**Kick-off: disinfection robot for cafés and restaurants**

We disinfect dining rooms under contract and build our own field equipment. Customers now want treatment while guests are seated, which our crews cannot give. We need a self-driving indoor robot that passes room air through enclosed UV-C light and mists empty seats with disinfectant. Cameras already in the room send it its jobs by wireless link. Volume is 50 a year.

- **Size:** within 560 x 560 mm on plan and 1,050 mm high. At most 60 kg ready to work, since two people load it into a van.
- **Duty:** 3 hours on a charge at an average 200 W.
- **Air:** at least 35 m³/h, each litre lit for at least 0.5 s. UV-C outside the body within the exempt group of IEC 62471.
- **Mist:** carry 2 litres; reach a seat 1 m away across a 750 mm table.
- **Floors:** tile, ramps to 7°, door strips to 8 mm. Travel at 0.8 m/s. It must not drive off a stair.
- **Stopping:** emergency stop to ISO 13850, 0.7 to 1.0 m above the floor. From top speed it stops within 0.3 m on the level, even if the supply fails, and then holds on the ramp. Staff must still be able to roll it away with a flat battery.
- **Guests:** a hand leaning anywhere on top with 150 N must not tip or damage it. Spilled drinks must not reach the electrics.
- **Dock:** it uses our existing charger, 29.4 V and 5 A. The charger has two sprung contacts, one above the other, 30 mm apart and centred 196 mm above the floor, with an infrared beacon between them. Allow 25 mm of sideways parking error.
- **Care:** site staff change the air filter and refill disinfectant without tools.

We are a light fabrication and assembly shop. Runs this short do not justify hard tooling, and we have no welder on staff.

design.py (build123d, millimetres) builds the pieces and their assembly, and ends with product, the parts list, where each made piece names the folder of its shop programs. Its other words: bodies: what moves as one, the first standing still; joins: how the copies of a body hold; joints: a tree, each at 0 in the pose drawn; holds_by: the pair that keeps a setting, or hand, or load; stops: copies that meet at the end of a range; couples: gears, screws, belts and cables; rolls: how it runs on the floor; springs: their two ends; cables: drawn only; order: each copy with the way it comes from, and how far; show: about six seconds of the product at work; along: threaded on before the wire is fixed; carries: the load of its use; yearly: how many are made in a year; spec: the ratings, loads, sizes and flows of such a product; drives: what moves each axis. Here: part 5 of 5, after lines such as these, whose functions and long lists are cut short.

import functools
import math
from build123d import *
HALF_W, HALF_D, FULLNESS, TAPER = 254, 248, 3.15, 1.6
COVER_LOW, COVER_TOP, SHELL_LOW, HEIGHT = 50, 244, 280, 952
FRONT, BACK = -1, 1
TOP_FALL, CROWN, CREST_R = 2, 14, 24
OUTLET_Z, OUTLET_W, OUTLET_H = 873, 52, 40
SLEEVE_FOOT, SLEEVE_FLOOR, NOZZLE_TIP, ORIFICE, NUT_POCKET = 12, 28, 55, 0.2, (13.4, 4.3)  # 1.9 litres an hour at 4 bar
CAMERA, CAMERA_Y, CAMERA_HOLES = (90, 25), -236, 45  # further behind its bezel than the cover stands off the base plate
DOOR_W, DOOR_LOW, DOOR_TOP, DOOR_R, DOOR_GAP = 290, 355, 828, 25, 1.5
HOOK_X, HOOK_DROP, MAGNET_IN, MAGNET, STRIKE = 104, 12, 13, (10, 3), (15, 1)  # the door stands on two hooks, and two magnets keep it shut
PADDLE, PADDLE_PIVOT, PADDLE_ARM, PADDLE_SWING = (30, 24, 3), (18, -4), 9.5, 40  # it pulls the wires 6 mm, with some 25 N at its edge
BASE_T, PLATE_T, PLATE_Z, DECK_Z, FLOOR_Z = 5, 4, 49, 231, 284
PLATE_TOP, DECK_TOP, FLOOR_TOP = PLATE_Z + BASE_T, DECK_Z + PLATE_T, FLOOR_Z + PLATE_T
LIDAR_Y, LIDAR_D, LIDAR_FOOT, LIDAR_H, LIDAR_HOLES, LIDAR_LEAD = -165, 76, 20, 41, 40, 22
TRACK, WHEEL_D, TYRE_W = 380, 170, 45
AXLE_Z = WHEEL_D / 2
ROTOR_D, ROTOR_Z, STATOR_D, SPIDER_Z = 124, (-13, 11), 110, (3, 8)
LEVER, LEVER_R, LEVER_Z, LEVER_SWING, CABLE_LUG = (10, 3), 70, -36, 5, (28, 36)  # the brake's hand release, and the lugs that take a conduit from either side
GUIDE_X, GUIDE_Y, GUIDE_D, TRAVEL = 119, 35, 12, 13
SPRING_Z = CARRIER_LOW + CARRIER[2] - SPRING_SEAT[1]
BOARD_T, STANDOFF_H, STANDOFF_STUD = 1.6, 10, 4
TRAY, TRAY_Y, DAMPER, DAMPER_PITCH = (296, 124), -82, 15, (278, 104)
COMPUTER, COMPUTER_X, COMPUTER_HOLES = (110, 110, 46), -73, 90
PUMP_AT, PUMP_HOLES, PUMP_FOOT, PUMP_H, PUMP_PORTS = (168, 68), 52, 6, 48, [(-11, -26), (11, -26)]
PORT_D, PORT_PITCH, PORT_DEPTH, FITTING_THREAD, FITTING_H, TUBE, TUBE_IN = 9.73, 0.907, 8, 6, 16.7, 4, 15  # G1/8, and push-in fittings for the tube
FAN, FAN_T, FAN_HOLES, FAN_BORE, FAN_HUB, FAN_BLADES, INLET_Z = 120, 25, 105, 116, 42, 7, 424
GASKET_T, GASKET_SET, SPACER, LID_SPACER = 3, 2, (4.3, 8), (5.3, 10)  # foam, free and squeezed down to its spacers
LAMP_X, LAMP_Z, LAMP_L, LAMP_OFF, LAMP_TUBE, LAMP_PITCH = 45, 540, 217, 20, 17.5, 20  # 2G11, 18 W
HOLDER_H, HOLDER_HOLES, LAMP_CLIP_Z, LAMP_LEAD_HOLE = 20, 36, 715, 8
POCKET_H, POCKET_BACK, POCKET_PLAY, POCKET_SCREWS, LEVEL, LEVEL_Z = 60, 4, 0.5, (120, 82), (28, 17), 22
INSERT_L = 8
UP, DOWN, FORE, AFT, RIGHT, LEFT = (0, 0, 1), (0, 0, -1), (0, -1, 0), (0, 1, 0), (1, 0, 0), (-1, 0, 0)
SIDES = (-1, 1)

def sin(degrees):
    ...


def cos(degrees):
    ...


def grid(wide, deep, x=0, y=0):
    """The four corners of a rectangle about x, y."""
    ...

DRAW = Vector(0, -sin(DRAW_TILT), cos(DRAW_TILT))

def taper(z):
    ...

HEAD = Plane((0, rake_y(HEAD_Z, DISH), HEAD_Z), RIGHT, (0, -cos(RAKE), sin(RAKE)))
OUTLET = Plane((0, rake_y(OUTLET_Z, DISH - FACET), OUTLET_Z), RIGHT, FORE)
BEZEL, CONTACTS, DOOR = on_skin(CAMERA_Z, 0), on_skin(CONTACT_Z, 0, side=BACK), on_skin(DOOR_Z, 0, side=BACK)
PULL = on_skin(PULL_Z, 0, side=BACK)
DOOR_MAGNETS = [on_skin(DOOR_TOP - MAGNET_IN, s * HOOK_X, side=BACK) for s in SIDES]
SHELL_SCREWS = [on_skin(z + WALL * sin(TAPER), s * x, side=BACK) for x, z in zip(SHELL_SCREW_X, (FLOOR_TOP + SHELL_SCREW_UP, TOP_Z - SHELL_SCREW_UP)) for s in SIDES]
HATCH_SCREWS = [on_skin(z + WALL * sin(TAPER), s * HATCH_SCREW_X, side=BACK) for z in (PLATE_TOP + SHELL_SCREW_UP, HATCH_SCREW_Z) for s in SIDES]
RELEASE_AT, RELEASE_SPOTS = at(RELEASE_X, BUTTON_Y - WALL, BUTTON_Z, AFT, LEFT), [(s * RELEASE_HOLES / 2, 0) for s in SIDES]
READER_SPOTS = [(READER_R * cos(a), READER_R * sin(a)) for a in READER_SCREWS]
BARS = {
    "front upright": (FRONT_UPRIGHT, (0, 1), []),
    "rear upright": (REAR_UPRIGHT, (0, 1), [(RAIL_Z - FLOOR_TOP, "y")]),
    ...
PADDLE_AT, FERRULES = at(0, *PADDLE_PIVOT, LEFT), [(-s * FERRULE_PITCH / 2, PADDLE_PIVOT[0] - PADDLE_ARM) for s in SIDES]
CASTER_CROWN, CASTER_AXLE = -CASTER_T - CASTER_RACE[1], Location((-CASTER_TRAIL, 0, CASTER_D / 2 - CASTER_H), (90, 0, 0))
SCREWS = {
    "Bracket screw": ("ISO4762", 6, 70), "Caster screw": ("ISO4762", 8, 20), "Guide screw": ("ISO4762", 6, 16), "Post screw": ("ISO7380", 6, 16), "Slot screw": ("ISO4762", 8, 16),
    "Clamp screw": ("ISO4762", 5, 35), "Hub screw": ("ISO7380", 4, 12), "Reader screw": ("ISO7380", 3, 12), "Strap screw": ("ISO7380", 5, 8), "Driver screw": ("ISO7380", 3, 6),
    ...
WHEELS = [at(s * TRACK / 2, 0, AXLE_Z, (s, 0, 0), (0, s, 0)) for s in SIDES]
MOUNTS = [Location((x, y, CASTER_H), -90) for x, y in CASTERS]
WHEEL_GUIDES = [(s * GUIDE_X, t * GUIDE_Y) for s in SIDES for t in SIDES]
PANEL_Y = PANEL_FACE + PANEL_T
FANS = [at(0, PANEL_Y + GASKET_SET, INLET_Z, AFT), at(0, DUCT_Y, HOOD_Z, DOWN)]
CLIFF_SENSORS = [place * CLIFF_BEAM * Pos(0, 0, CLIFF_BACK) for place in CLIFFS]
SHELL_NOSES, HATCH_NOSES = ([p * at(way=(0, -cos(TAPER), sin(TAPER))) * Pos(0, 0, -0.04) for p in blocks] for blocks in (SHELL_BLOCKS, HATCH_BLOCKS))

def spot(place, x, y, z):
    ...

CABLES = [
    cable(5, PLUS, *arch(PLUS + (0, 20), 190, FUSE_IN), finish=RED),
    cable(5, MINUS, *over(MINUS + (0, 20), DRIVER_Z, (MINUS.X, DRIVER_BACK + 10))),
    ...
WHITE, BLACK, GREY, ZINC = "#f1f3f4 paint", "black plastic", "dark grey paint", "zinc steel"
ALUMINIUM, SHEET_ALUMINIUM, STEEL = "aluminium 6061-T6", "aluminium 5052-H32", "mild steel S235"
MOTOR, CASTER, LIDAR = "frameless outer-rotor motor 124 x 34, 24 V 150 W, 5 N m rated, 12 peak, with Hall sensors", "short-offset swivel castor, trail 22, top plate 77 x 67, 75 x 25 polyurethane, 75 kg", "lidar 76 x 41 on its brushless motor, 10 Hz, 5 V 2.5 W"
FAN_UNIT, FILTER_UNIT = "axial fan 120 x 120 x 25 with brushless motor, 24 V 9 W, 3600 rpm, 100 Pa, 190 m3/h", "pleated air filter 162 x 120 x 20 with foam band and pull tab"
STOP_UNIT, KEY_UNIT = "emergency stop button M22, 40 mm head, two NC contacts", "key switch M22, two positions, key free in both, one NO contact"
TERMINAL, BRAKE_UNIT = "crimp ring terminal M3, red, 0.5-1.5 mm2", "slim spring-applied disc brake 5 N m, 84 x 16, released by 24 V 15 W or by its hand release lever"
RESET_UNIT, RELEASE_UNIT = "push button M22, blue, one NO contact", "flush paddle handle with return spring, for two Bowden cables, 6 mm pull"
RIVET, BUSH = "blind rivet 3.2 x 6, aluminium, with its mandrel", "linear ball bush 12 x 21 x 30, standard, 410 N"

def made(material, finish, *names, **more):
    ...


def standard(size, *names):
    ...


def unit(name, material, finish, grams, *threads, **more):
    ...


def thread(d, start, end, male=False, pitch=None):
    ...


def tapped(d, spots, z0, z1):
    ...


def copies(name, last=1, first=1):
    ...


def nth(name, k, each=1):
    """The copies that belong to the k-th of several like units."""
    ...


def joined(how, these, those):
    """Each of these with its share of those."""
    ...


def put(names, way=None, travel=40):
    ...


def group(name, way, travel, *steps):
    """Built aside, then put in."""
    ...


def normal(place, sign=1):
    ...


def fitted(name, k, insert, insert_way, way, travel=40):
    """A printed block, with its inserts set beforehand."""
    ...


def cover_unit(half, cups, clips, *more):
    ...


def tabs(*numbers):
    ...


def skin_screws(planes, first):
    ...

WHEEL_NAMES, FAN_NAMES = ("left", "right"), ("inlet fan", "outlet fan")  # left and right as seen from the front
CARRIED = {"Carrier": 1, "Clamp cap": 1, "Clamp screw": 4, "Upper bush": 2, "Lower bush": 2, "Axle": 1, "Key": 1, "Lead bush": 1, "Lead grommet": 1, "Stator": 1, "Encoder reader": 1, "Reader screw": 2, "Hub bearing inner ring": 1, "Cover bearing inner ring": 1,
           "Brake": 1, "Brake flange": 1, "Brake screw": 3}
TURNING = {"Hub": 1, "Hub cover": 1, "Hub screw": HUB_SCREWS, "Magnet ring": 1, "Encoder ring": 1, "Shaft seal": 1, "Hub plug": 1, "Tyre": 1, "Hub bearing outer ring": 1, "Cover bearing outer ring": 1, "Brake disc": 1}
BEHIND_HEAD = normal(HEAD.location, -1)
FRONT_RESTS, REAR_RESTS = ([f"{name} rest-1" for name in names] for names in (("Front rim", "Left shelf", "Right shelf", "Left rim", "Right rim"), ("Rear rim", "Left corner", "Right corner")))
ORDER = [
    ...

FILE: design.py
    *group(
        "upper body", UP, 40,
        put("Upper floor-1"), put(copies("Floor nut", 8), DOWN), put(copies("Grommet", 4, 3) + copies("Damper", 4), UP), put(copies("Damper foot screw", 4), DOWN),
        *[step for k, place in enumerate(CLIFF_SENSORS, 1) for step in fitted("Cliff holder", k, nth("Cliff sensor", k), [normal(place)], UP)], put(copies("Holder screw", 4), UP),
        *group("tray", UP, 60, put("Electronics tray-1"), put(copies("Tray nut", 6), DOWN), put(copies("Standoff", 8, 5) + ["Computer-1", "Safety relay-1"], UP), put(copies("Computer screw", 4), DOWN),
               put("Control board-1", UP, 100), put(copies("Board screw", 8, 5) + copies("Relay screw", 2), UP, 100)),
        put(copies("Damper screw", 4), UP),
        *group("lower cross rail", UP, 110, put("Lower cross rail-1"), put("Slot nut-1", LEFT, 140), put("Slot nut-2", RIGHT, 140)), put(copies("Floor washer", 2), DOWN), put(copies("Floor screw", 2), DOWN),
        *[step for k in (1, 2) for step in fitted("Lower shell block", k, [f"Shell insert-{k}", f"Shell insert-{k + 4}"], [DOWN, normal(SHELL_NOSES[k - 1])], UP)], put(copies("Block screw", 14, 13), DOWN),
        put(copies("Front upright", 2) + copies("Rear upright", 2), UP), put(copies("Upright screw", 4), DOWN),
        *[put(copies("Slot nut", k + 1, k), UP, 560) for k in range(7, 19, 2)],
        *group("rails", UP, 330, put("Front rail-1"), put("Side rail-1", LEFT), put("Side rail-2", RIGHT), put("Front rail screw-1", LEFT), put("Front rail screw-2", RIGHT), put(copies("Slot nut", 4, 3), AFT, 230), put(copies("Slot nut", 6, 5), AFT, 140)),
        put(copies("Rail screw", 2), UP), put(copies("Rail screw", 4, 3), AFT), put("Upper cross rail-1", UP), put(copies("Cross rail screw", 2), UP),
        put(copies("Lead clip", 5, 3), FORE), put(copies("Lead clip", 7, 6), AFT), put(copies("Lead clip", 9, 8) + copies("Lead clip", 13, 12), LEFT), put(copies("Lead clip", 11, 10) + ["Lead clip-14"], RIGHT),
        put("Splash roof-1", UP), put(copies("Roof washer", 2), UP), put(copies("Roof screw", 2), UP)),
    put(copies("Slot washer", 8, 5), UP), put(copies("Slot screw", 8, 5), UP),
    put(["Pump tray-1", "Converter-1"], UP), *group("pump", UP, 110, put("Pump-1"), put(copies("Tube fitting", 2), UP)), put(copies("Pump screw", 2) + copies("Converter screw", 2), UP, 110),
    *group(
        "air unit", AFT, 260,
        put("Lamp chamber-1"), put(copies("Ballast nut", 4), AFT, 150), put(copies("Ballast", 2), FORE), put(copies("Ballast screw", 4), FORE),
        put(copies("Lamp grommet", 2), FORE), put(copies("Lamp holder", 2) + copies("Lamp clip", 2), AFT, 150), put(copies("Lamp screw", 6), FORE),
        put(["Chamber floor-1"] + copies("Baffle", 4), AFT, 150),
        *group("roof", AFT, 150, put("Chamber roof-1"), put(copies("Fan nut", 8, 5), DOWN), put("Lid sensor-1", UP), put(copies("Switch screw", 2), UP), put(copies("Switch nut", 2), DOWN)),
        put(copies("Chamber rivet", 12), LEFT), put(copies("Chamber rivet", 24, 13), RIGHT),
        put("Fan gasket-2", UP), put(copies("Fan spacer", 8, 5), UP), put(["Fan frame-2", "Fan rotor-2"], UP), put("Outlet hood-1", UP), put(copies("Fan screw", 8, 5), UP, 80),
        put("Hose-1", FORE), put("Hose clip-1", FORE, 50), {"put": copies("UV-C lamp", 2), "path": [[0, 30, 0], [0, 0, -12], [0, 120, 0]]},
        put("Chamber gasket-1", AFT), put(copies("Lid spacer", 12), AFT)),
    *group("inlet", AFT, 40, put("Fan panel-1"), put(copies("Fan nut", 4), FORE), put("Fan gasket-1", AFT), put(copies("Fan spacer", 4), AFT), put(["Fan frame-1", "Fan rotor-1"], AFT), put("Filter box-1", AFT), put(copies("Fan screw", 4), AFT, 90)),
    {"group": "lid", "steps": [put("Lamp lid-1"), put(["Lid magnet-1"] + copies("Pocket nut", 4), FORE), put("Tank pocket-1", AFT), put(copies("Pocket screw", 4), AFT, 20), put("Level sensor-1", LEFT)]},
    {"put": ["@lid"], "path": [[0, 15, 0], [0, 0, 4], [0, 80, 0]]}, put(copies("Groove screw", 12), AFT),
    *group("top deck", UP, 60, put("Top deck-1"), put("Antenna-1", UP),
           *[step for k in (1, 2) for step in fitted("Scoop block", k, nth("Scoop insert", k), [AFT], FORE)], put(copies("Top screw", 8, 7), AFT),
           *[step for k in (1, 2) for step in fitted("Upper shell block", k, [f"Shell insert-{k + 2}", f"Shell insert-{k + 6}"], [UP, normal(SHELL_NOSES[k + 1])], DOWN)],
           *group("buttons", DOWN, 40, put("Button panel-1"), put(copies("Panel insert", 4), UP), put(["Stop button-1", "Stop head-1", "Key switch-1", "Lock-1", "Reset button-1", "Reset cap-1"], AFT),
                  put(["Stop nut-1", "Key switch nut-1", "Reset nut-1"], FORE), put(["Stop contacts-1", "Key contacts-1", "Reset contacts-1"], FORE),
                  put(["Release housing-1", "Release paddle-1"], FORE, 60), put(copies("Release screw", 2), AFT)),
           put(copies("Top screw", 6), UP)),
    put(copies("Upright screw", 6, 5), UP),
    *[step for k in (1, 2) for name, insert in (("Left side block", f"Side insert-{2 * k - 1}"), ("Right side block", f"Side insert-{2 * k}")) for step in fitted(name, k, [insert], [AFT], FORE)],
    put(copies("Side screw", 4), AFT, 250),
    *group(
        "front", FORE, 480,
        put("Front shell-1"), *[put(name, AFT, 260) for name in FRONT_RESTS], *tabs(1, 2, 5, 6),
        *group("scoop", tuple(DRAW), 120, put("Scoop-1"),
               *group("head", FORE, 220, put("Head-1"), put(copies("Head insert", 4), BEHIND_HEAD), put("Outlet-1", AFT),
                      *[put(name, normal(HEAD.location), 60) for name in ("Nozzle nut-1", "Nozzle sleeve-1", "Nozzle-1")]),
               put(copies("Head screw", 4), BEHIND_HEAD)),
        {"put": ["Rim bead-1"], "in_place": "poured"}),
    *group("rear", (0, cos(TOP_FALL + 1), -sin(TOP_FALL + 1)), 260, put("Rear shell-1"), *group("rear rests", FORE, 240, put(REAR_RESTS[0]), put(REAR_RESTS[1], LEFT), put(REAR_RESTS[2], RIGHT), put("Rim seal-1", UP)), *tabs(3, 4, 7, 8),
           *[step for k, plane in enumerate(DOOR_MAGNETS, 1) for step in fitted("Door lug", k, nth("Door magnet", k), [normal(plane.location)], normal(plane.location, -1))]),
    *skin_screws(SHELL_SCREWS, 1),
    put("Cover plug-1", DOWN), *cover_unit(FRONT, range(1, 5), range(16, 20), put("Camera bezel-1", normal(BEZEL.location, -1)), *tabs(9, 10)),
    *cover_unit(BACK, (5, 6), (20, 21), *[step for k, plane in enumerate(HATCH_SCREWS[2:], 1) for step in fitted("Hatch lug", k, nth("Hatch insert", k + 4), [normal(plane.location)], normal(plane.location, -1))],
                *group("contacts", normal(CONTACTS.location, -1), 40, put("Contact block-1"), put(copies("Contact strip", 2), normal(CONTACTS.location)), put(copies("Strip screw", 4), normal(CONTACTS.location)),
                       *[put(names, normal(CONTACTS.location, -1)) for names in (copies("Strip sleeve", 4) + ["Beacon receiver-1"], copies("Strip washer", 4), copies("Ring terminal", 2) + copies("Terminal sleeve", 2), copies("Strip nut", 4))])),
    {"put": ["Cover plug-2"], "path": [[0, 0, -100], [0, 100, 0]]}, put("Battery-1", AFT, 360), put("Battery stop-2", AFT, 120), {"put": copies("Thumb screw", 2), "path": [[0, 0, 12], [0, 110, 0]]}, put("Battery hatch-1", AFT), *skin_screws(HATCH_SCREWS, 5),
    put(["Filter-1", "Filter seal-1"], AFT, 60), {"put": ["Tank-1"], "path": [[0, 0, POCKET_H + 3], [0, 100, 0]]}, {"put": ["Tank coupling-1"], "path": [[0, 0, 15], [0, 70, 0]]},
    {"group": "door", "steps": [put("Door-1"), put(copies("Door hook", 2) + copies("Door strike", 2), FORE), put("Door pull-1", normal(PULL.location, -1))]},
    {"put": ["@door"], "turn": {"at": [0, HALF_D - taper(DOOR_LOW), DOOR_LOW - DOOR_GAP], "axis": list(RIGHT), "angle": -6}, "path": [[0, 0, HOOK_DROP + 2], [0, 60, 0]]},
]

product = {
    "name": "AI disinfection service robot",
    "yearly": 50,
    "pieces": {
        **made("ABS", WHITE, "Front shell", "Rear shell", "Door", "Scoop", "Front cover", "Rear cover"),
        **made("ABS", BLACK, "Slot liner"),
        **made("PA12", WHITE, "Head", "Sonar cup", "Camera bezel", "Battery hatch", "Door pull"),
        **made("PA12", "yellow paint", "Button panel"),
        **made("PA12", BLACK, "Outlet", "Nozzle sleeve", "Contact block", "Filter box", "Outlet hood", "Cliff holder"),
        **made("PA12", GREY, "Tank pocket", "Pump tray"),
        **made("PA12", "white plastic", "Cover block", "Lower shell block", "Upper shell block", "Door lug", "Left side block", "Right side block", "Scoop block",
               "Hatch lug", "Door hook", "Seam tab", "Front rim rest", "Rear rim rest", "Left rim rest", "Right rim rest", "Left shelf rest", "Right shelf rest", "Left corner rest", "Right corner rest"),
        **made(STEEL, GREY, "Base plate", "Caster bracket", "Battery stop", "Battery strap", "Camera bracket"),
        **made(STEEL, ZINC, "Brake flange"),
        **made(SHEET_ALUMINIUM, "black anodised aluminium", "Deck", "Upper floor", "Baffle"),
        **made(SHEET_ALUMINIUM, "aluminium", "Top deck", "Splash roof", "Electronics tray", "Lamp chamber", "Chamber floor", "Chamber roof", "Fan panel", "Lamp lid"),
        **made(ALUMINIUM, "aluminium", "Deck post", "Caster post", "Slot post", "Carrier", "Clamp cap", "Hub", "Hub cover"),
        **made("aluminium 6063-T6", "aluminium", *[name.capitalize() for name in BARS]),
        **made("hardened shaft steel", "ground steel", "Guide shaft"),
        **made("steel C45", "blackened steel", "Axle"),
        **made("spring steel", ZINC, "Spring"),
        **made("brass C260", "nickel", "Contact strip"),
        **made("foam", "black rubber", "Battery pad", "Fan gasket", "Chamber gasket"),
        **made("FR4", "green plastic", "Power board", "Control board"),
        **{name: {"bought": f"{kind} M{d}x{length}", **({"finish": "blackened steel"} if name in ("Post screw", "Liner screw", "Upright screw", "Damper foot screw", "Holder screw") else {})} for name, (kind, d, length) in SCREWS.items()},
        **standard("ISO7040 M8", "Caster nut"), **standard("ISO10511 M3", "Strip nut", "Switch nut"), **standard("ISO4035 M8x1", "Nozzle nut"),
        **standard("ISO7040 M6", "Bracket nut"), **standard("DIN137 M5", "Floor washer", "Roof washer"), **standard("MAGNET 10x3", "Door magnet"),
        **standard("CLINCH M3", "Tray nut", "Ballast nut"), **standard("CLINCH M4", "Pocket nut", "Fan nut", "Floor nut"), "Liner washer": {"bought": "NYLON M3", "finish": BLACK},
        **standard(f"INSERT M4x{INSERT_L}", "Head insert", "Scoop insert", "Shell insert", "Hatch insert", "Cover insert", "Panel insert"), **standard(f"INSERT M5x{INSERT_L}", "Side insert"),
        **standard("BEARING 6002", "Hub bearing inner ring", "Hub bearing outer ring"), **standard("BEARING 6804", "Cover bearing inner ring", "Cover bearing outer ring"),
        "Shell washer": unit("large or penny washer ISO7093 M4, 12 x 1, zinc steel", "steel", ZINC, 0.8),
        "Strip washer": unit("large washer ISO7093 M3, 9 x 0.8, brass", "brass", "brass", 0.4), "Strip sleeve": unit("round spacer 3.2 x 6 x 16, brass", "brass", "brass", 2.7),

        "Thumb screw": unit("knurled thumb screw M5 x 8, with collar, head 20 x 11.5", "stainless steel 303", "stainless steel", 15.2, thread(5, (0, 0, 0), (0, 0, -8), male=True)),
        "Slot washer": unit("large or penny washer ISO7093 M8, 24 x 2, zinc steel", "steel", ZINC, 6.2),
        "Slot nut": unit("T-slot nut for profile, slot 5, M5, drop-in with ball, steel", "steel", ZINC, 2.2, thread(5, (0, 0, 0.8), (0, 0, -3.7))),
        "Standoff": unit("male-female hexagon standoff M3 x 10 + 4, 5.5 across flats, brass", "brass", "brass", 2, thread(3, (0, 0, 0), (0, 0, -STANDOFF_STUD), male=True), thread(3, (0, 0, STANDOFF_H), (0, 0, STANDOFF_H - 6))),
        "Chamber rivet": unit(RIVET, "aluminium", "aluminium", 0.3, set=True),
        "Damper": unit("rubber buffer mount 15 x 15 M4, two tapped holes", "rubber", "black rubber", 6, thread(4, (0, 0, 0), (0, 0, 5)), thread(4, (0, 0, DAMPER), (0, 0, DAMPER - 5))),
        "Grommet": unit("rubber grommet for a 35 mm hole, 35 x 28, 4 mm panel", "rubber", "black rubber", 5, flexible=True),
        "Lamp grommet": unit("rubber grommet for an 8 mm hole, 8 x 5, 1.5 mm panel", "rubber", "black rubber", 0.5, flexible=True),
        "Lead clip": unit("self-adhesive cable clip 16 x 16, for leads of 3 to 5", "PA66", "white plastic", 0.8), "Motor lead clip": unit("self-adhesive cable clip 16 x 16, for leads of 6 to 8", "PA66", "white plastic", 1),
        "Ring terminal": unit(TERMINAL, "copper, tinned", "tin", 0.42), "Terminal sleeve": unit(TERMINAL, "pvc", "red plastic", 0.08),
        "Fan spacer": unit("round spacer 4.3 x 8 x 2, aluminium", "aluminium", "aluminium", 0.2), "Lid spacer": unit("round spacer 5.3 x 10 x 2, aluminium", "aluminium", "aluminium", 0.3),
        "Skirt": unit("self-adhesive skirt profile 18 x 6, EPDM", "rubber EPDM", "black rubber", 110),
        "Rim seal": unit("self-adhesive closed-cell EPDM foam tape 8 x 3", "foam", "black rubber", 3), "Rim bead": unit("polyurethane sealant, white", "polyurethane rubber", "white plastic", 4),
        "Cover socket": unit("keyed six-way socket with mounting ears, 9 A a pin", "PA66", "white plastic", 6), "Cover plug": unit("keyed six-way plug with latch, 9 A a pin", "PA66", "white plastic", 6),
        "Release housing": unit(RELEASE_UNIT, "PA66", BLACK, 50, *tapped(4, RELEASE_SPOTS, 0, -8)), "Release paddle": unit(RELEASE_UNIT, "PA66", BLACK, 4),
        "Upper bush": unit(BUSH, "bearing steel", "ground steel", 32), "Lower bush": unit(BUSH, "bearing steel", "ground steel", 32),
        "Upper stop": unit("rubber stop sleeve 11.5 x 20 x 45", "rubber", "black rubber", 11), "Lower stop": unit("rubber stop sleeve 11.5 x 20 x 19", "rubber", "black rubber", 4.8),
        "Key": unit("parallel key DIN6885 A 6 x 6 x 14, steel C45", "steel C45", "steel", 3.6),
        "Shaft seal": unit("rotary shaft seal 20 x 32 x 7, type A, nbr", "rubber NBR", "black rubber", 7.4),
        "Lead bush": unit("rubber cable bush for a 12 mm hole, 8 long", "rubber", "black rubber", 0.5), "Lead grommet": unit("silicone sleeve 11.5 x 0.75, 10 long", "silicone rubber", "black rubber", 0.3),
        "Door strike": unit("self-adhesive steel disc 15 x 1", "steel", ZINC, 1.4),
        "Hub plug": unit("rubber blanking plug for a 20 mm hole", "rubber", "black rubber", 1.5),
        "Tyre": unit("solid rubber tyre 170 x 45, bore 140, for bonding", "rubber", "black rubber", 370),
        "Stator": unit(MOTOR, "electrical steel", "copper", 1150), "Magnet ring": unit(MOTOR, "steel", "steel", 430),
        "Brake": unit(BRAKE_UNIT, "steel", ZINC, 460), "Brake lever": unit(BRAKE_UNIT, "steel", ZINC, 10), "Brake disc": unit(BRAKE_UNIT, "phenolic laminate", "dark grey plastic", 15),
        "Encoder ring": unit("magnetic encoder ring 42 x 50 x 5, 64 poles", "ferrite", "black plastic", 14),
        "Encoder reader": unit("encoder read head, 4096 counts, 5 V 0.1 W", "plastic", BLACK, 8, *tapped(3, READER_SPOTS, SPIDER_Z[0], SPIDER_Z[0] - 8)),
        "Caster plate": unit(CASTER, "steel", ZINC, 153), "Caster fork": unit(CASTER, "steel", ZINC, 194), "Caster wheel": unit(CASTER, "polyurethane", "dark grey plastic", 87),
        "Sonar": unit("ultrasonic distance sensor 26 x 21, RS-485, 5 V 0.1 W", "plastic", BLACK, 14),
        "Depth camera": unit("stereo depth camera 90 x 25 x 25, USB, 5 V 2.5 W", "aluminium", "#5f7f82 plastic", 72, *tapped(3, [(s * CAMERA_HOLES / 2, 0) for s in SIDES], -CAMERA[1], 5 - CAMERA[1])),
        "Lidar base": unit(LIDAR, "plastic", BLACK, 120, *tapped(4, grid(LIDAR_HOLES, LIDAR_HOLES), 0, 8)), "Lidar rotor": unit(LIDAR, "steel", BLACK, 30), "Lidar head": unit(LIDAR, "plastic", BLACK, 40),
        "Cliff sensor": unit("time-of-flight distance sensor 24 x 14 x 12, 100 readings a second, RS-485, 5 V 0.2 W", "plastic", BLACK, 4),
        "Beacon receiver": unit("infrared dock beacon sensor with two eyes 40 x 9 x 20, RS-485, 5 V 0.1 W", "plastic", BLACK, 7),
        "Level sensor": unit("self-adhesive capacitive level sensor 28 x 17, 5 V 0.03 W", "plastic", BLACK, 12),
        "Converter": unit("sealed buck-boost DC-DC converter 18 to 36 V in, 24 V 6 A out, with remote on, 74 x 74 x 32 and two ears", "aluminium", "aluminium", 290),
        "Battery": unit("lithium-ion battery pack 25.2 V 28 Ah, 124 x 240 x 90, with shrouded socket, pull loop, thermistor and protection board on CAN", "plastic", "#24486e plastic", 4800),
        "Motor driver": unit("two-channel hub motor servo driver, 20 to 48 V, 2 x 15 A peak, two brake outputs on a supply input of their own, CAN", "aluminium", "black paint", 430),
        "Contactor": unit("DC contactor 50 A with mirror contact, coil 24 V 4 W", "plastic", BLACK, 120),
        "Precharge resistor": unit("aluminium-housed wirewound resistor 22 ohm, rated 25 W", "aluminium", "aluminium", 14),
        "Main fuse": unit("bolt-down fuse holder with fuse 30 A 58 V", "plastic", BLACK, 35),
        "Computer": unit("fanless embedded computer 110 x 110 x 46 with wireless link, 12 V 25 W", "aluminium", "black paint", 750, *tapped(3, grid(COMPUTER_HOLES, COMPUTER_HOLES), 0, 6)),
        "Safety relay": unit("two-channel safety relay 24 V 2 W, with monitored reset and feedback loop", "plastic", "yellow plastic", 190),
        "Antenna": unit("self-adhesive wireless antenna 46 x 12", "plastic", BLACK, 25),
        "Stop button": unit(STOP_UNIT, "plastic", "yellow plastic", 14, thread(22, (0, 0, 0), (0, 0, -14), male=True, pitch=1.5)), "Stop head": unit(STOP_UNIT, "plastic", "red plastic", 14),
        "Stop nut": unit(STOP_UNIT, "plastic", BLACK, 2, thread(22, (0, 0, 0), (0, 0, -6), pitch=1.5)), "Stop contacts": unit(STOP_UNIT, "plastic", BLACK, 26),
        "Key switch": unit(KEY_UNIT, "plastic", BLACK, 14, thread(22, (0, 0, 0), (0, 0, -14), male=True, pitch=1.5)), "Lock": unit(KEY_UNIT, "brass", "nickel", 4.5),
        "Key switch nut": unit(KEY_UNIT, "plastic", BLACK, 2, thread(22, (0, 0, 0), (0, 0, -6), pitch=1.5)), "Key contacts": unit(KEY_UNIT, "plastic", BLACK, 16),
        "Reset button": unit(RESET_UNIT, "plastic", BLACK, 14, thread(22, (0, 0, 0), (0, 0, -14), male=True, pitch=1.5)), "Reset cap": unit(RESET_UNIT, "plastic", "blue plastic", 1),
        "Reset nut": unit(RESET_UNIT, "plastic", BLACK, 2, thread(22, (0, 0, 0), (0, 0, -6), pitch=1.5)), "Reset contacts": unit(RESET_UNIT, "plastic", BLACK, 16),
        "Lid sensor": unit("flange-mount magnetic proximity sensor 28.6 x 19 x 6.4, reed contact 10 W 0.5 A", "plastic", BLACK, 5), "Lid magnet": unit("block magnet 25 x 6 x 6.5", "ferrite", "dark grey plastic", 5),
        "Fan frame": unit(FAN_UNIT, "PBT", BLACK, 100), "Fan rotor": unit(FAN_UNIT, "PBT", BLACK, 70),
        "Filter": unit(FILTER_UNIT, "card", "white plastic", 60), "Filter seal": unit(FILTER_UNIT, "foam", "black rubber", 4),
        "Hose": unit("silicone hose 50 x 56, 42 long", "silicone", "#2a5db0 plastic", 25),
        "Hose clip": unit("worm-drive hose clip 40 to 60, 9 wide", "stainless steel", "stainless steel", 20),
        "UV-C lamp": unit("UV-C lamp 2G11, 18 W, ozone-free", "glass", "clear", 60),
        "Lamp holder": unit("lamp holder 2G11", "PBT", "white plastic", 22, *[thread(3, (s * HOLDER_HOLES / 2, -LAMP_OFF, -HOLDER_H / 2), (s * HOLDER_HOLES / 2, 9 - LAMP_OFF, -HOLDER_H / 2)) for s in SIDES]),
        "Lamp clip": unit("spring clip for a twin-tube lamp", "stainless steel", "stainless steel", 8, thread(3, (0, -LAMP_OFF, 0), (0, 9 - LAMP_OFF, 0))),
        "Ballast": unit("electronic ballast 24 V 21 W, for one lamp of 18 W", "aluminium", "aluminium", 110),
        "Tank": unit("tank 2 litres with vented filler cap, dip tube and self-closing quick coupling", "HDPE", "white plastic", 190), "Tank coupling": unit("self-closing elbow plug of a quick coupling, for a 4 mm tube", "acetal", "grey plastic", 5),
        "Pump": unit("diaphragm pump 24 V 10 W, ports G1/8, with bypass valve at 4 bar", "plastic", BLACK, 240, *[thread(PORT_D, (x, y, PUMP_H), (x, y, PUMP_H - PORT_DEPTH), pitch=PORT_PITCH) for x, y in PUMP_PORTS]),
        "Tube fitting": unit("push-in fitting G1/8 for a 4 mm tube, 10 bar, with EPDM seals", "acetal", "grey plastic", 3, thread(PORT_D, (0, 0, 0), (0, 0, -FITTING_THREAD), male=True, pitch=PORT_PITCH)),
        "Nozzle": unit("misting nozzle M8 x 1, orifice 0.2, with swirl insert, strainer, anti-drip valve and push-in inlet for a 4 mm tube", "stainless steel", "stainless steel", 18, thread(8, (0, 0, SLEEVE_FLOOR), (0, 0, 3), male=True, pitch=1)),
    },
    "bodies": {
        "chassis": ["Base plate-1"],
        **{f"{side} {body}": [c for name, each in parts.items() for c in nth(name, k, each)] for k, side in enumerate(WHEEL_NAMES, 1) for body, parts in (("carrier", CARRIED), ("wheel", TURNING))},
        **{f"caster {part} {k}": nth(f"Caster {part}", k) for k in range(1, 5) for part in ("fork", "wheel")},
        **{f"{side} brake lever": nth("Brake lever", k) for k, side in enumerate(WHEEL_NAMES, 1)}, "paddle": ["Release paddle-1"],
        "lidar head": ["Lidar rotor-1", "Lidar head-1"], "inlet fan": ["Fan rotor-1"], "outlet fan": ["Fan rotor-2"],
    },
    "joins": [
        *[join for how, name, other in (
            ("glue", "Stator", "Axle"), ("press", "Lead bush", "Axle"), ("glue", "Lead grommet", "Axle"), ("glue", "Magnet ring", "Hub"), ("glue", "Tyre", "Hub"), ("press", "Hub plug", "Hub"), ("press", "Hub bearing outer ring", "Hub"),
            ("press", "Cover bearing outer ring", "Hub cover"), ("press", "Shaft seal", "Hub cover"), ("glue", "Encoder ring", "Hub cover"),
            ("snap", "UV-C lamp", "Lamp clip"), ("press", "Scoop insert", "Scoop block"), ("glue", "Door magnet", "Door lug"), ("magnet", "Door strike", "Door magnet")) for join in joined(how, copies(name, 2), copies(other, 2))],
        *joined("glue", copies("Upper bush", 4), copies("Carrier", 2)), *joined("glue", copies("Lower bush", 4), copies("Carrier", 2)),
        *joined("press", copies("Upper stop", 4), copies("Guide shaft", 4)), *joined("press", copies("Lower stop", 4), copies("Guide shaft", 4)),
        *joined("press", copies("Pocket nut", 4), ["Lamp lid-1"]), *joined("press", copies("Tray nut", 6), ["Electronics tray-1"]), *joined("press", copies("Ballast nut", 4), ["Lamp chamber-1"]),
        *joined("press", copies("Fan nut", 8), ["Fan panel-1", "Chamber roof-1"]), *joined("press", copies("Head insert", 4), ["Head-1"]), *joined("press", copies("Panel insert", 4), ["Button panel-1"]),
        *joined("press", copies("Hatch insert", 6), 2 * copies("Lower shell block", 4, 3) + copies("Hatch lug", 2)),
        *joined("press", copies("Floor nut", 8), ["Upper floor-1"]), *joined("glue", copies("Cliff sensor", 4), copies("Cliff holder", 4)),
        *joined("press", copies("Cover insert", 10), copies("Cover block", 10)), *joined("press", copies("Shell insert", 8), 2 * (copies("Lower shell block", 2) + copies("Upper shell block", 2))),
        *joined("press", copies("Side insert", 4), [f"{side} side block-{k}" for k in (1, 2) for side in ("Left", "Right")]), *joined("glue", copies("Sonar", 6), copies("Sonar cup", 6)),
        *joined("glue", copies("Sonar cup", 4) + copies("Cover block", 4) + copies("Cover block", 10, 9) + copies("Lead clip", 19, 16) + copies("Seam tab", 10, 9) + ["Camera bezel-1"], ["Front cover-1"]),
        *joined("glue", copies("Sonar cup", 6, 5) + copies("Cover block", 8, 5) + copies("Lead clip", 21, 20) + copies("Hatch lug", 2) + ["Contact block-1"], ["Rear cover-1"]),
        *joined("glue", copies("Left side block", 2) + copies("Right side block", 2) + copies("Seam tab", 2) + copies("Seam tab", 6, 5) + FRONT_RESTS, ["Front shell-1"]), *joined("glue", copies("Scoop block", 2) + FRONT_RESTS, ["Scoop-1"]),
        *joined("glue", ["Outlet-1", "Nozzle sleeve-1"], ["Head-1"]), *joined("glue", copies("Door lug", 2) + copies("Seam tab", 4, 3) + copies("Seam tab", 8, 7) + REAR_RESTS, ["Rear shell-1"]),
        *joined("glue", FRONT_RESTS[1:] + REAR_RESTS[1:], FRONT_RESTS[:1] + FRONT_RESTS[:3] + 2 * REAR_RESTS[:1]), *joined("glue", REAR_RESTS, ["Rim seal-1"]), *joined("glue", ["Front shell-1", "Scoop-1"], ["Rim bead-1"]),
        *joined("glue", copies("Door hook", 2) + copies("Door strike", 2) + ["Door pull-1"], ["Door-1"]),
        *joined("glue", ["Skirt-1", "Battery pad-1", "Antenna-1", "Lid magnet-1", "Level sensor-1", "Beacon receiver-1"], ["Base plate-1", "Battery stop-1", "Top deck-1", "Lamp lid-1", "Tank pocket-1", "Contact block-1"]),
        *joined("snap", copies("Grommet", 4), ["Deck-1", "Upper floor-1"]), *joined("snap", copies("Cover plug", 2), copies("Cover socket", 2)), *joined("snap", copies("Lamp grommet", 2), ["Lamp chamber-1"]),
        *joined("glue", copies("Motor lead clip", 3) + copies("Lead clip", 2), ["Battery strap-1"]), *joined("glue", copies("Lead clip", 7, 3), ["Upper cross rail-1"]), *joined("glue", copies("Lead clip", 11, 8), copies("Rear upright", 2)),
        *joined("glue", copies("Lead clip", 14, 12), copies("Side rail", 2)), ["Lead clip-15", "Motor driver-1", "glue"],
        ["Hose clip-1", "Hose-1", "clamp"], ["Hose-1", "Outlet hood-1", "press"], ["Hose-1", "Outlet-1", "press"], ["Filter seal-1", "Filter box-1", "press"], ["Tank-1", "Tank pocket-1", "rests"],
    ],
    "joints": [
        *[{"name": f"{side} suspension", "type": "slide", "on": "chassis", "moves": f"{side} carrier", "at": [s * GUIDE_X, GUIDE_Y, SPRING_Z], "axis": list(UP), "range": [-TRAVEL, TRAVEL]} for s, side in zip(SIDES, WHEEL_NAMES)],
        *[{"name": f"{side} wheel", "type": "hinge", "on": f"{side} carrier", "moves": f"{side} wheel", "at": [s * TRACK / 2, 0, AXLE_Z], "axis": list(RIGHT)} for s, side in zip(SIDES, WHEEL_NAMES)],
        *[{"name": f"swivel {k}", "type": "hinge", "on": "chassis", "moves": f"caster fork {k}", "at": list(mount.position), "axis": list(UP)} for k, mount in enumerate(MOUNTS, 1)],
        *[{"name": f"caster {k}", "type": "hinge", "on": f"caster fork {k}", "moves": f"caster wheel {k}", "at": list((mount * CASTER_AXLE).position), "axis": list(RIGHT)} for k, mount in enumerate(MOUNTS, 1)],
        {"name": "lidar", "type": "hinge", "on": "chassis", "moves": "lidar head", "at": [0, LIDAR_Y, DECK_TOP + LIDAR_FOOT], "axis": list(UP)},
        *[{"name": name, "type": "hinge", "on": "chassis", "moves": name, "at": list(place.position), "axis": list(normal(place))} for name, place in zip(FAN_NAMES, FANS)],
        {"name": "brake release", "type": "hinge", "on": "chassis", "moves": "paddle", "at": list((RELEASE_AT * PADDLE_AT).position), "axis": list(RIGHT), "range": [0, PADDLE_SWING], "holds_by": "hand"},
        *[{"name": f"{side} brake lever", "type": "hinge", "on": f"{side} carrier", "moves": f"{side} brake lever", "at": list(spot(wheel, 0, 0, LEVER_Z)), "axis": list(LEFT), "range": [0, LEVER_SWING]} for side, wheel in zip(WHEEL_NAMES, WHEELS)],
    ],
    "couples": [{"follows": f"{side} brake lever", "drive": "brake release", "ratio": LEVER_SWING / PADDLE_SWING, "cable": True} for side in WHEEL_NAMES],
    "stops": [{"joint": f"{side} suspension", "at": end, "between": [f"{part} bush-{2 * k}", f"{part} stop-{2 * k}"]} for k, side in enumerate(WHEEL_NAMES, 1) for part, end in (("Upper", TRAVEL), ("Lower", -TRAVEL))],
    "springs": [{"copy": f"Spring-{k}", "from": [f"{WHEEL_NAMES[x > 0]} carrier", [x, y, SPRING_Z]], "to": ["chassis", [x, y, DECK_Z]]} for k, (x, y) in enumerate(WHEEL_GUIDES, 1)],
    "drives": [
        *[{"joint": f"{side} wheel", "by": [f"Stator-{k}", f"Magnet ring-{k}"], "rated": 5, "peak": 12, "speed": 660, "brake": True} for k, side in enumerate(WHEEL_NAMES, 1)],
        {"joint": "lidar", "by": ["Lidar base-1", "Lidar rotor-1"], "rated": 0.005, "peak": 0.015, "speed": 3600},
        *[{"joint": name, "by": [f"Fan frame-{k}", f"Fan rotor-{k}"], "rated": 0.012, "peak": 0.025, "speed": 21600} for k, name in enumerate(FAN_NAMES, 1)],
    ],
    "rolls": {"along": list(FORE), "wheels": [*[[f"{side} wheel", f"Tyre-{k}"] for k, side in enumerate(WHEEL_NAMES, 1)], *[[f"caster {k}", f"Caster wheel-{k}"] for k in range(1, 5)]]},
    "carries": [{"on": ["Tank-1"], "newtons": 20}],
    "cables": CABLES,
    "order": ORDER,
    "show": [
        {"move": {"roll": 600, "lidar": 1440}, "seconds": 2},
        {"move": {"left suspension": 6, "right suspension": 6, "lidar": 1800}, "seconds": 0.4},
        {"move": {"left suspension": 0, "right suspension": 0, "lidar": 2160}, "seconds": 0.4},
        {"light": True, "move": {"inlet fan": 2160, "outlet fan": 2160, "lidar": 3240}, "seconds": 1.5, "steady": True},
        {"move": {**{f"swivel {k}": 180 for k in range(1, 5)}, "inlet fan": 2880, "outlet fan": 2880, "lidar": 3600}, "seconds": 0.6},
        {"move": {"roll": 0, "inlet fan": 5040, "outlet fan": 5040, "lidar": 5040}, "seconds": 2},
    ],
    "spec": {
        "size": [2 * HALF_W, 2 * HALF_D + 7, HEIGHT],  # over the charging strips
        "grams": 47000,
        "volts": 25.2, "watts": 200, "run_hours": 3,
        "flows": [{"of": "air", "bar": 0.0016, "in": [0, PANEL_Y + GASKET_SET + FAN_T + 12, INLET_Z], "out": [0, OUTLET.origin.Y + 14, OUTLET_Z], "bore": 40}],
    },
}
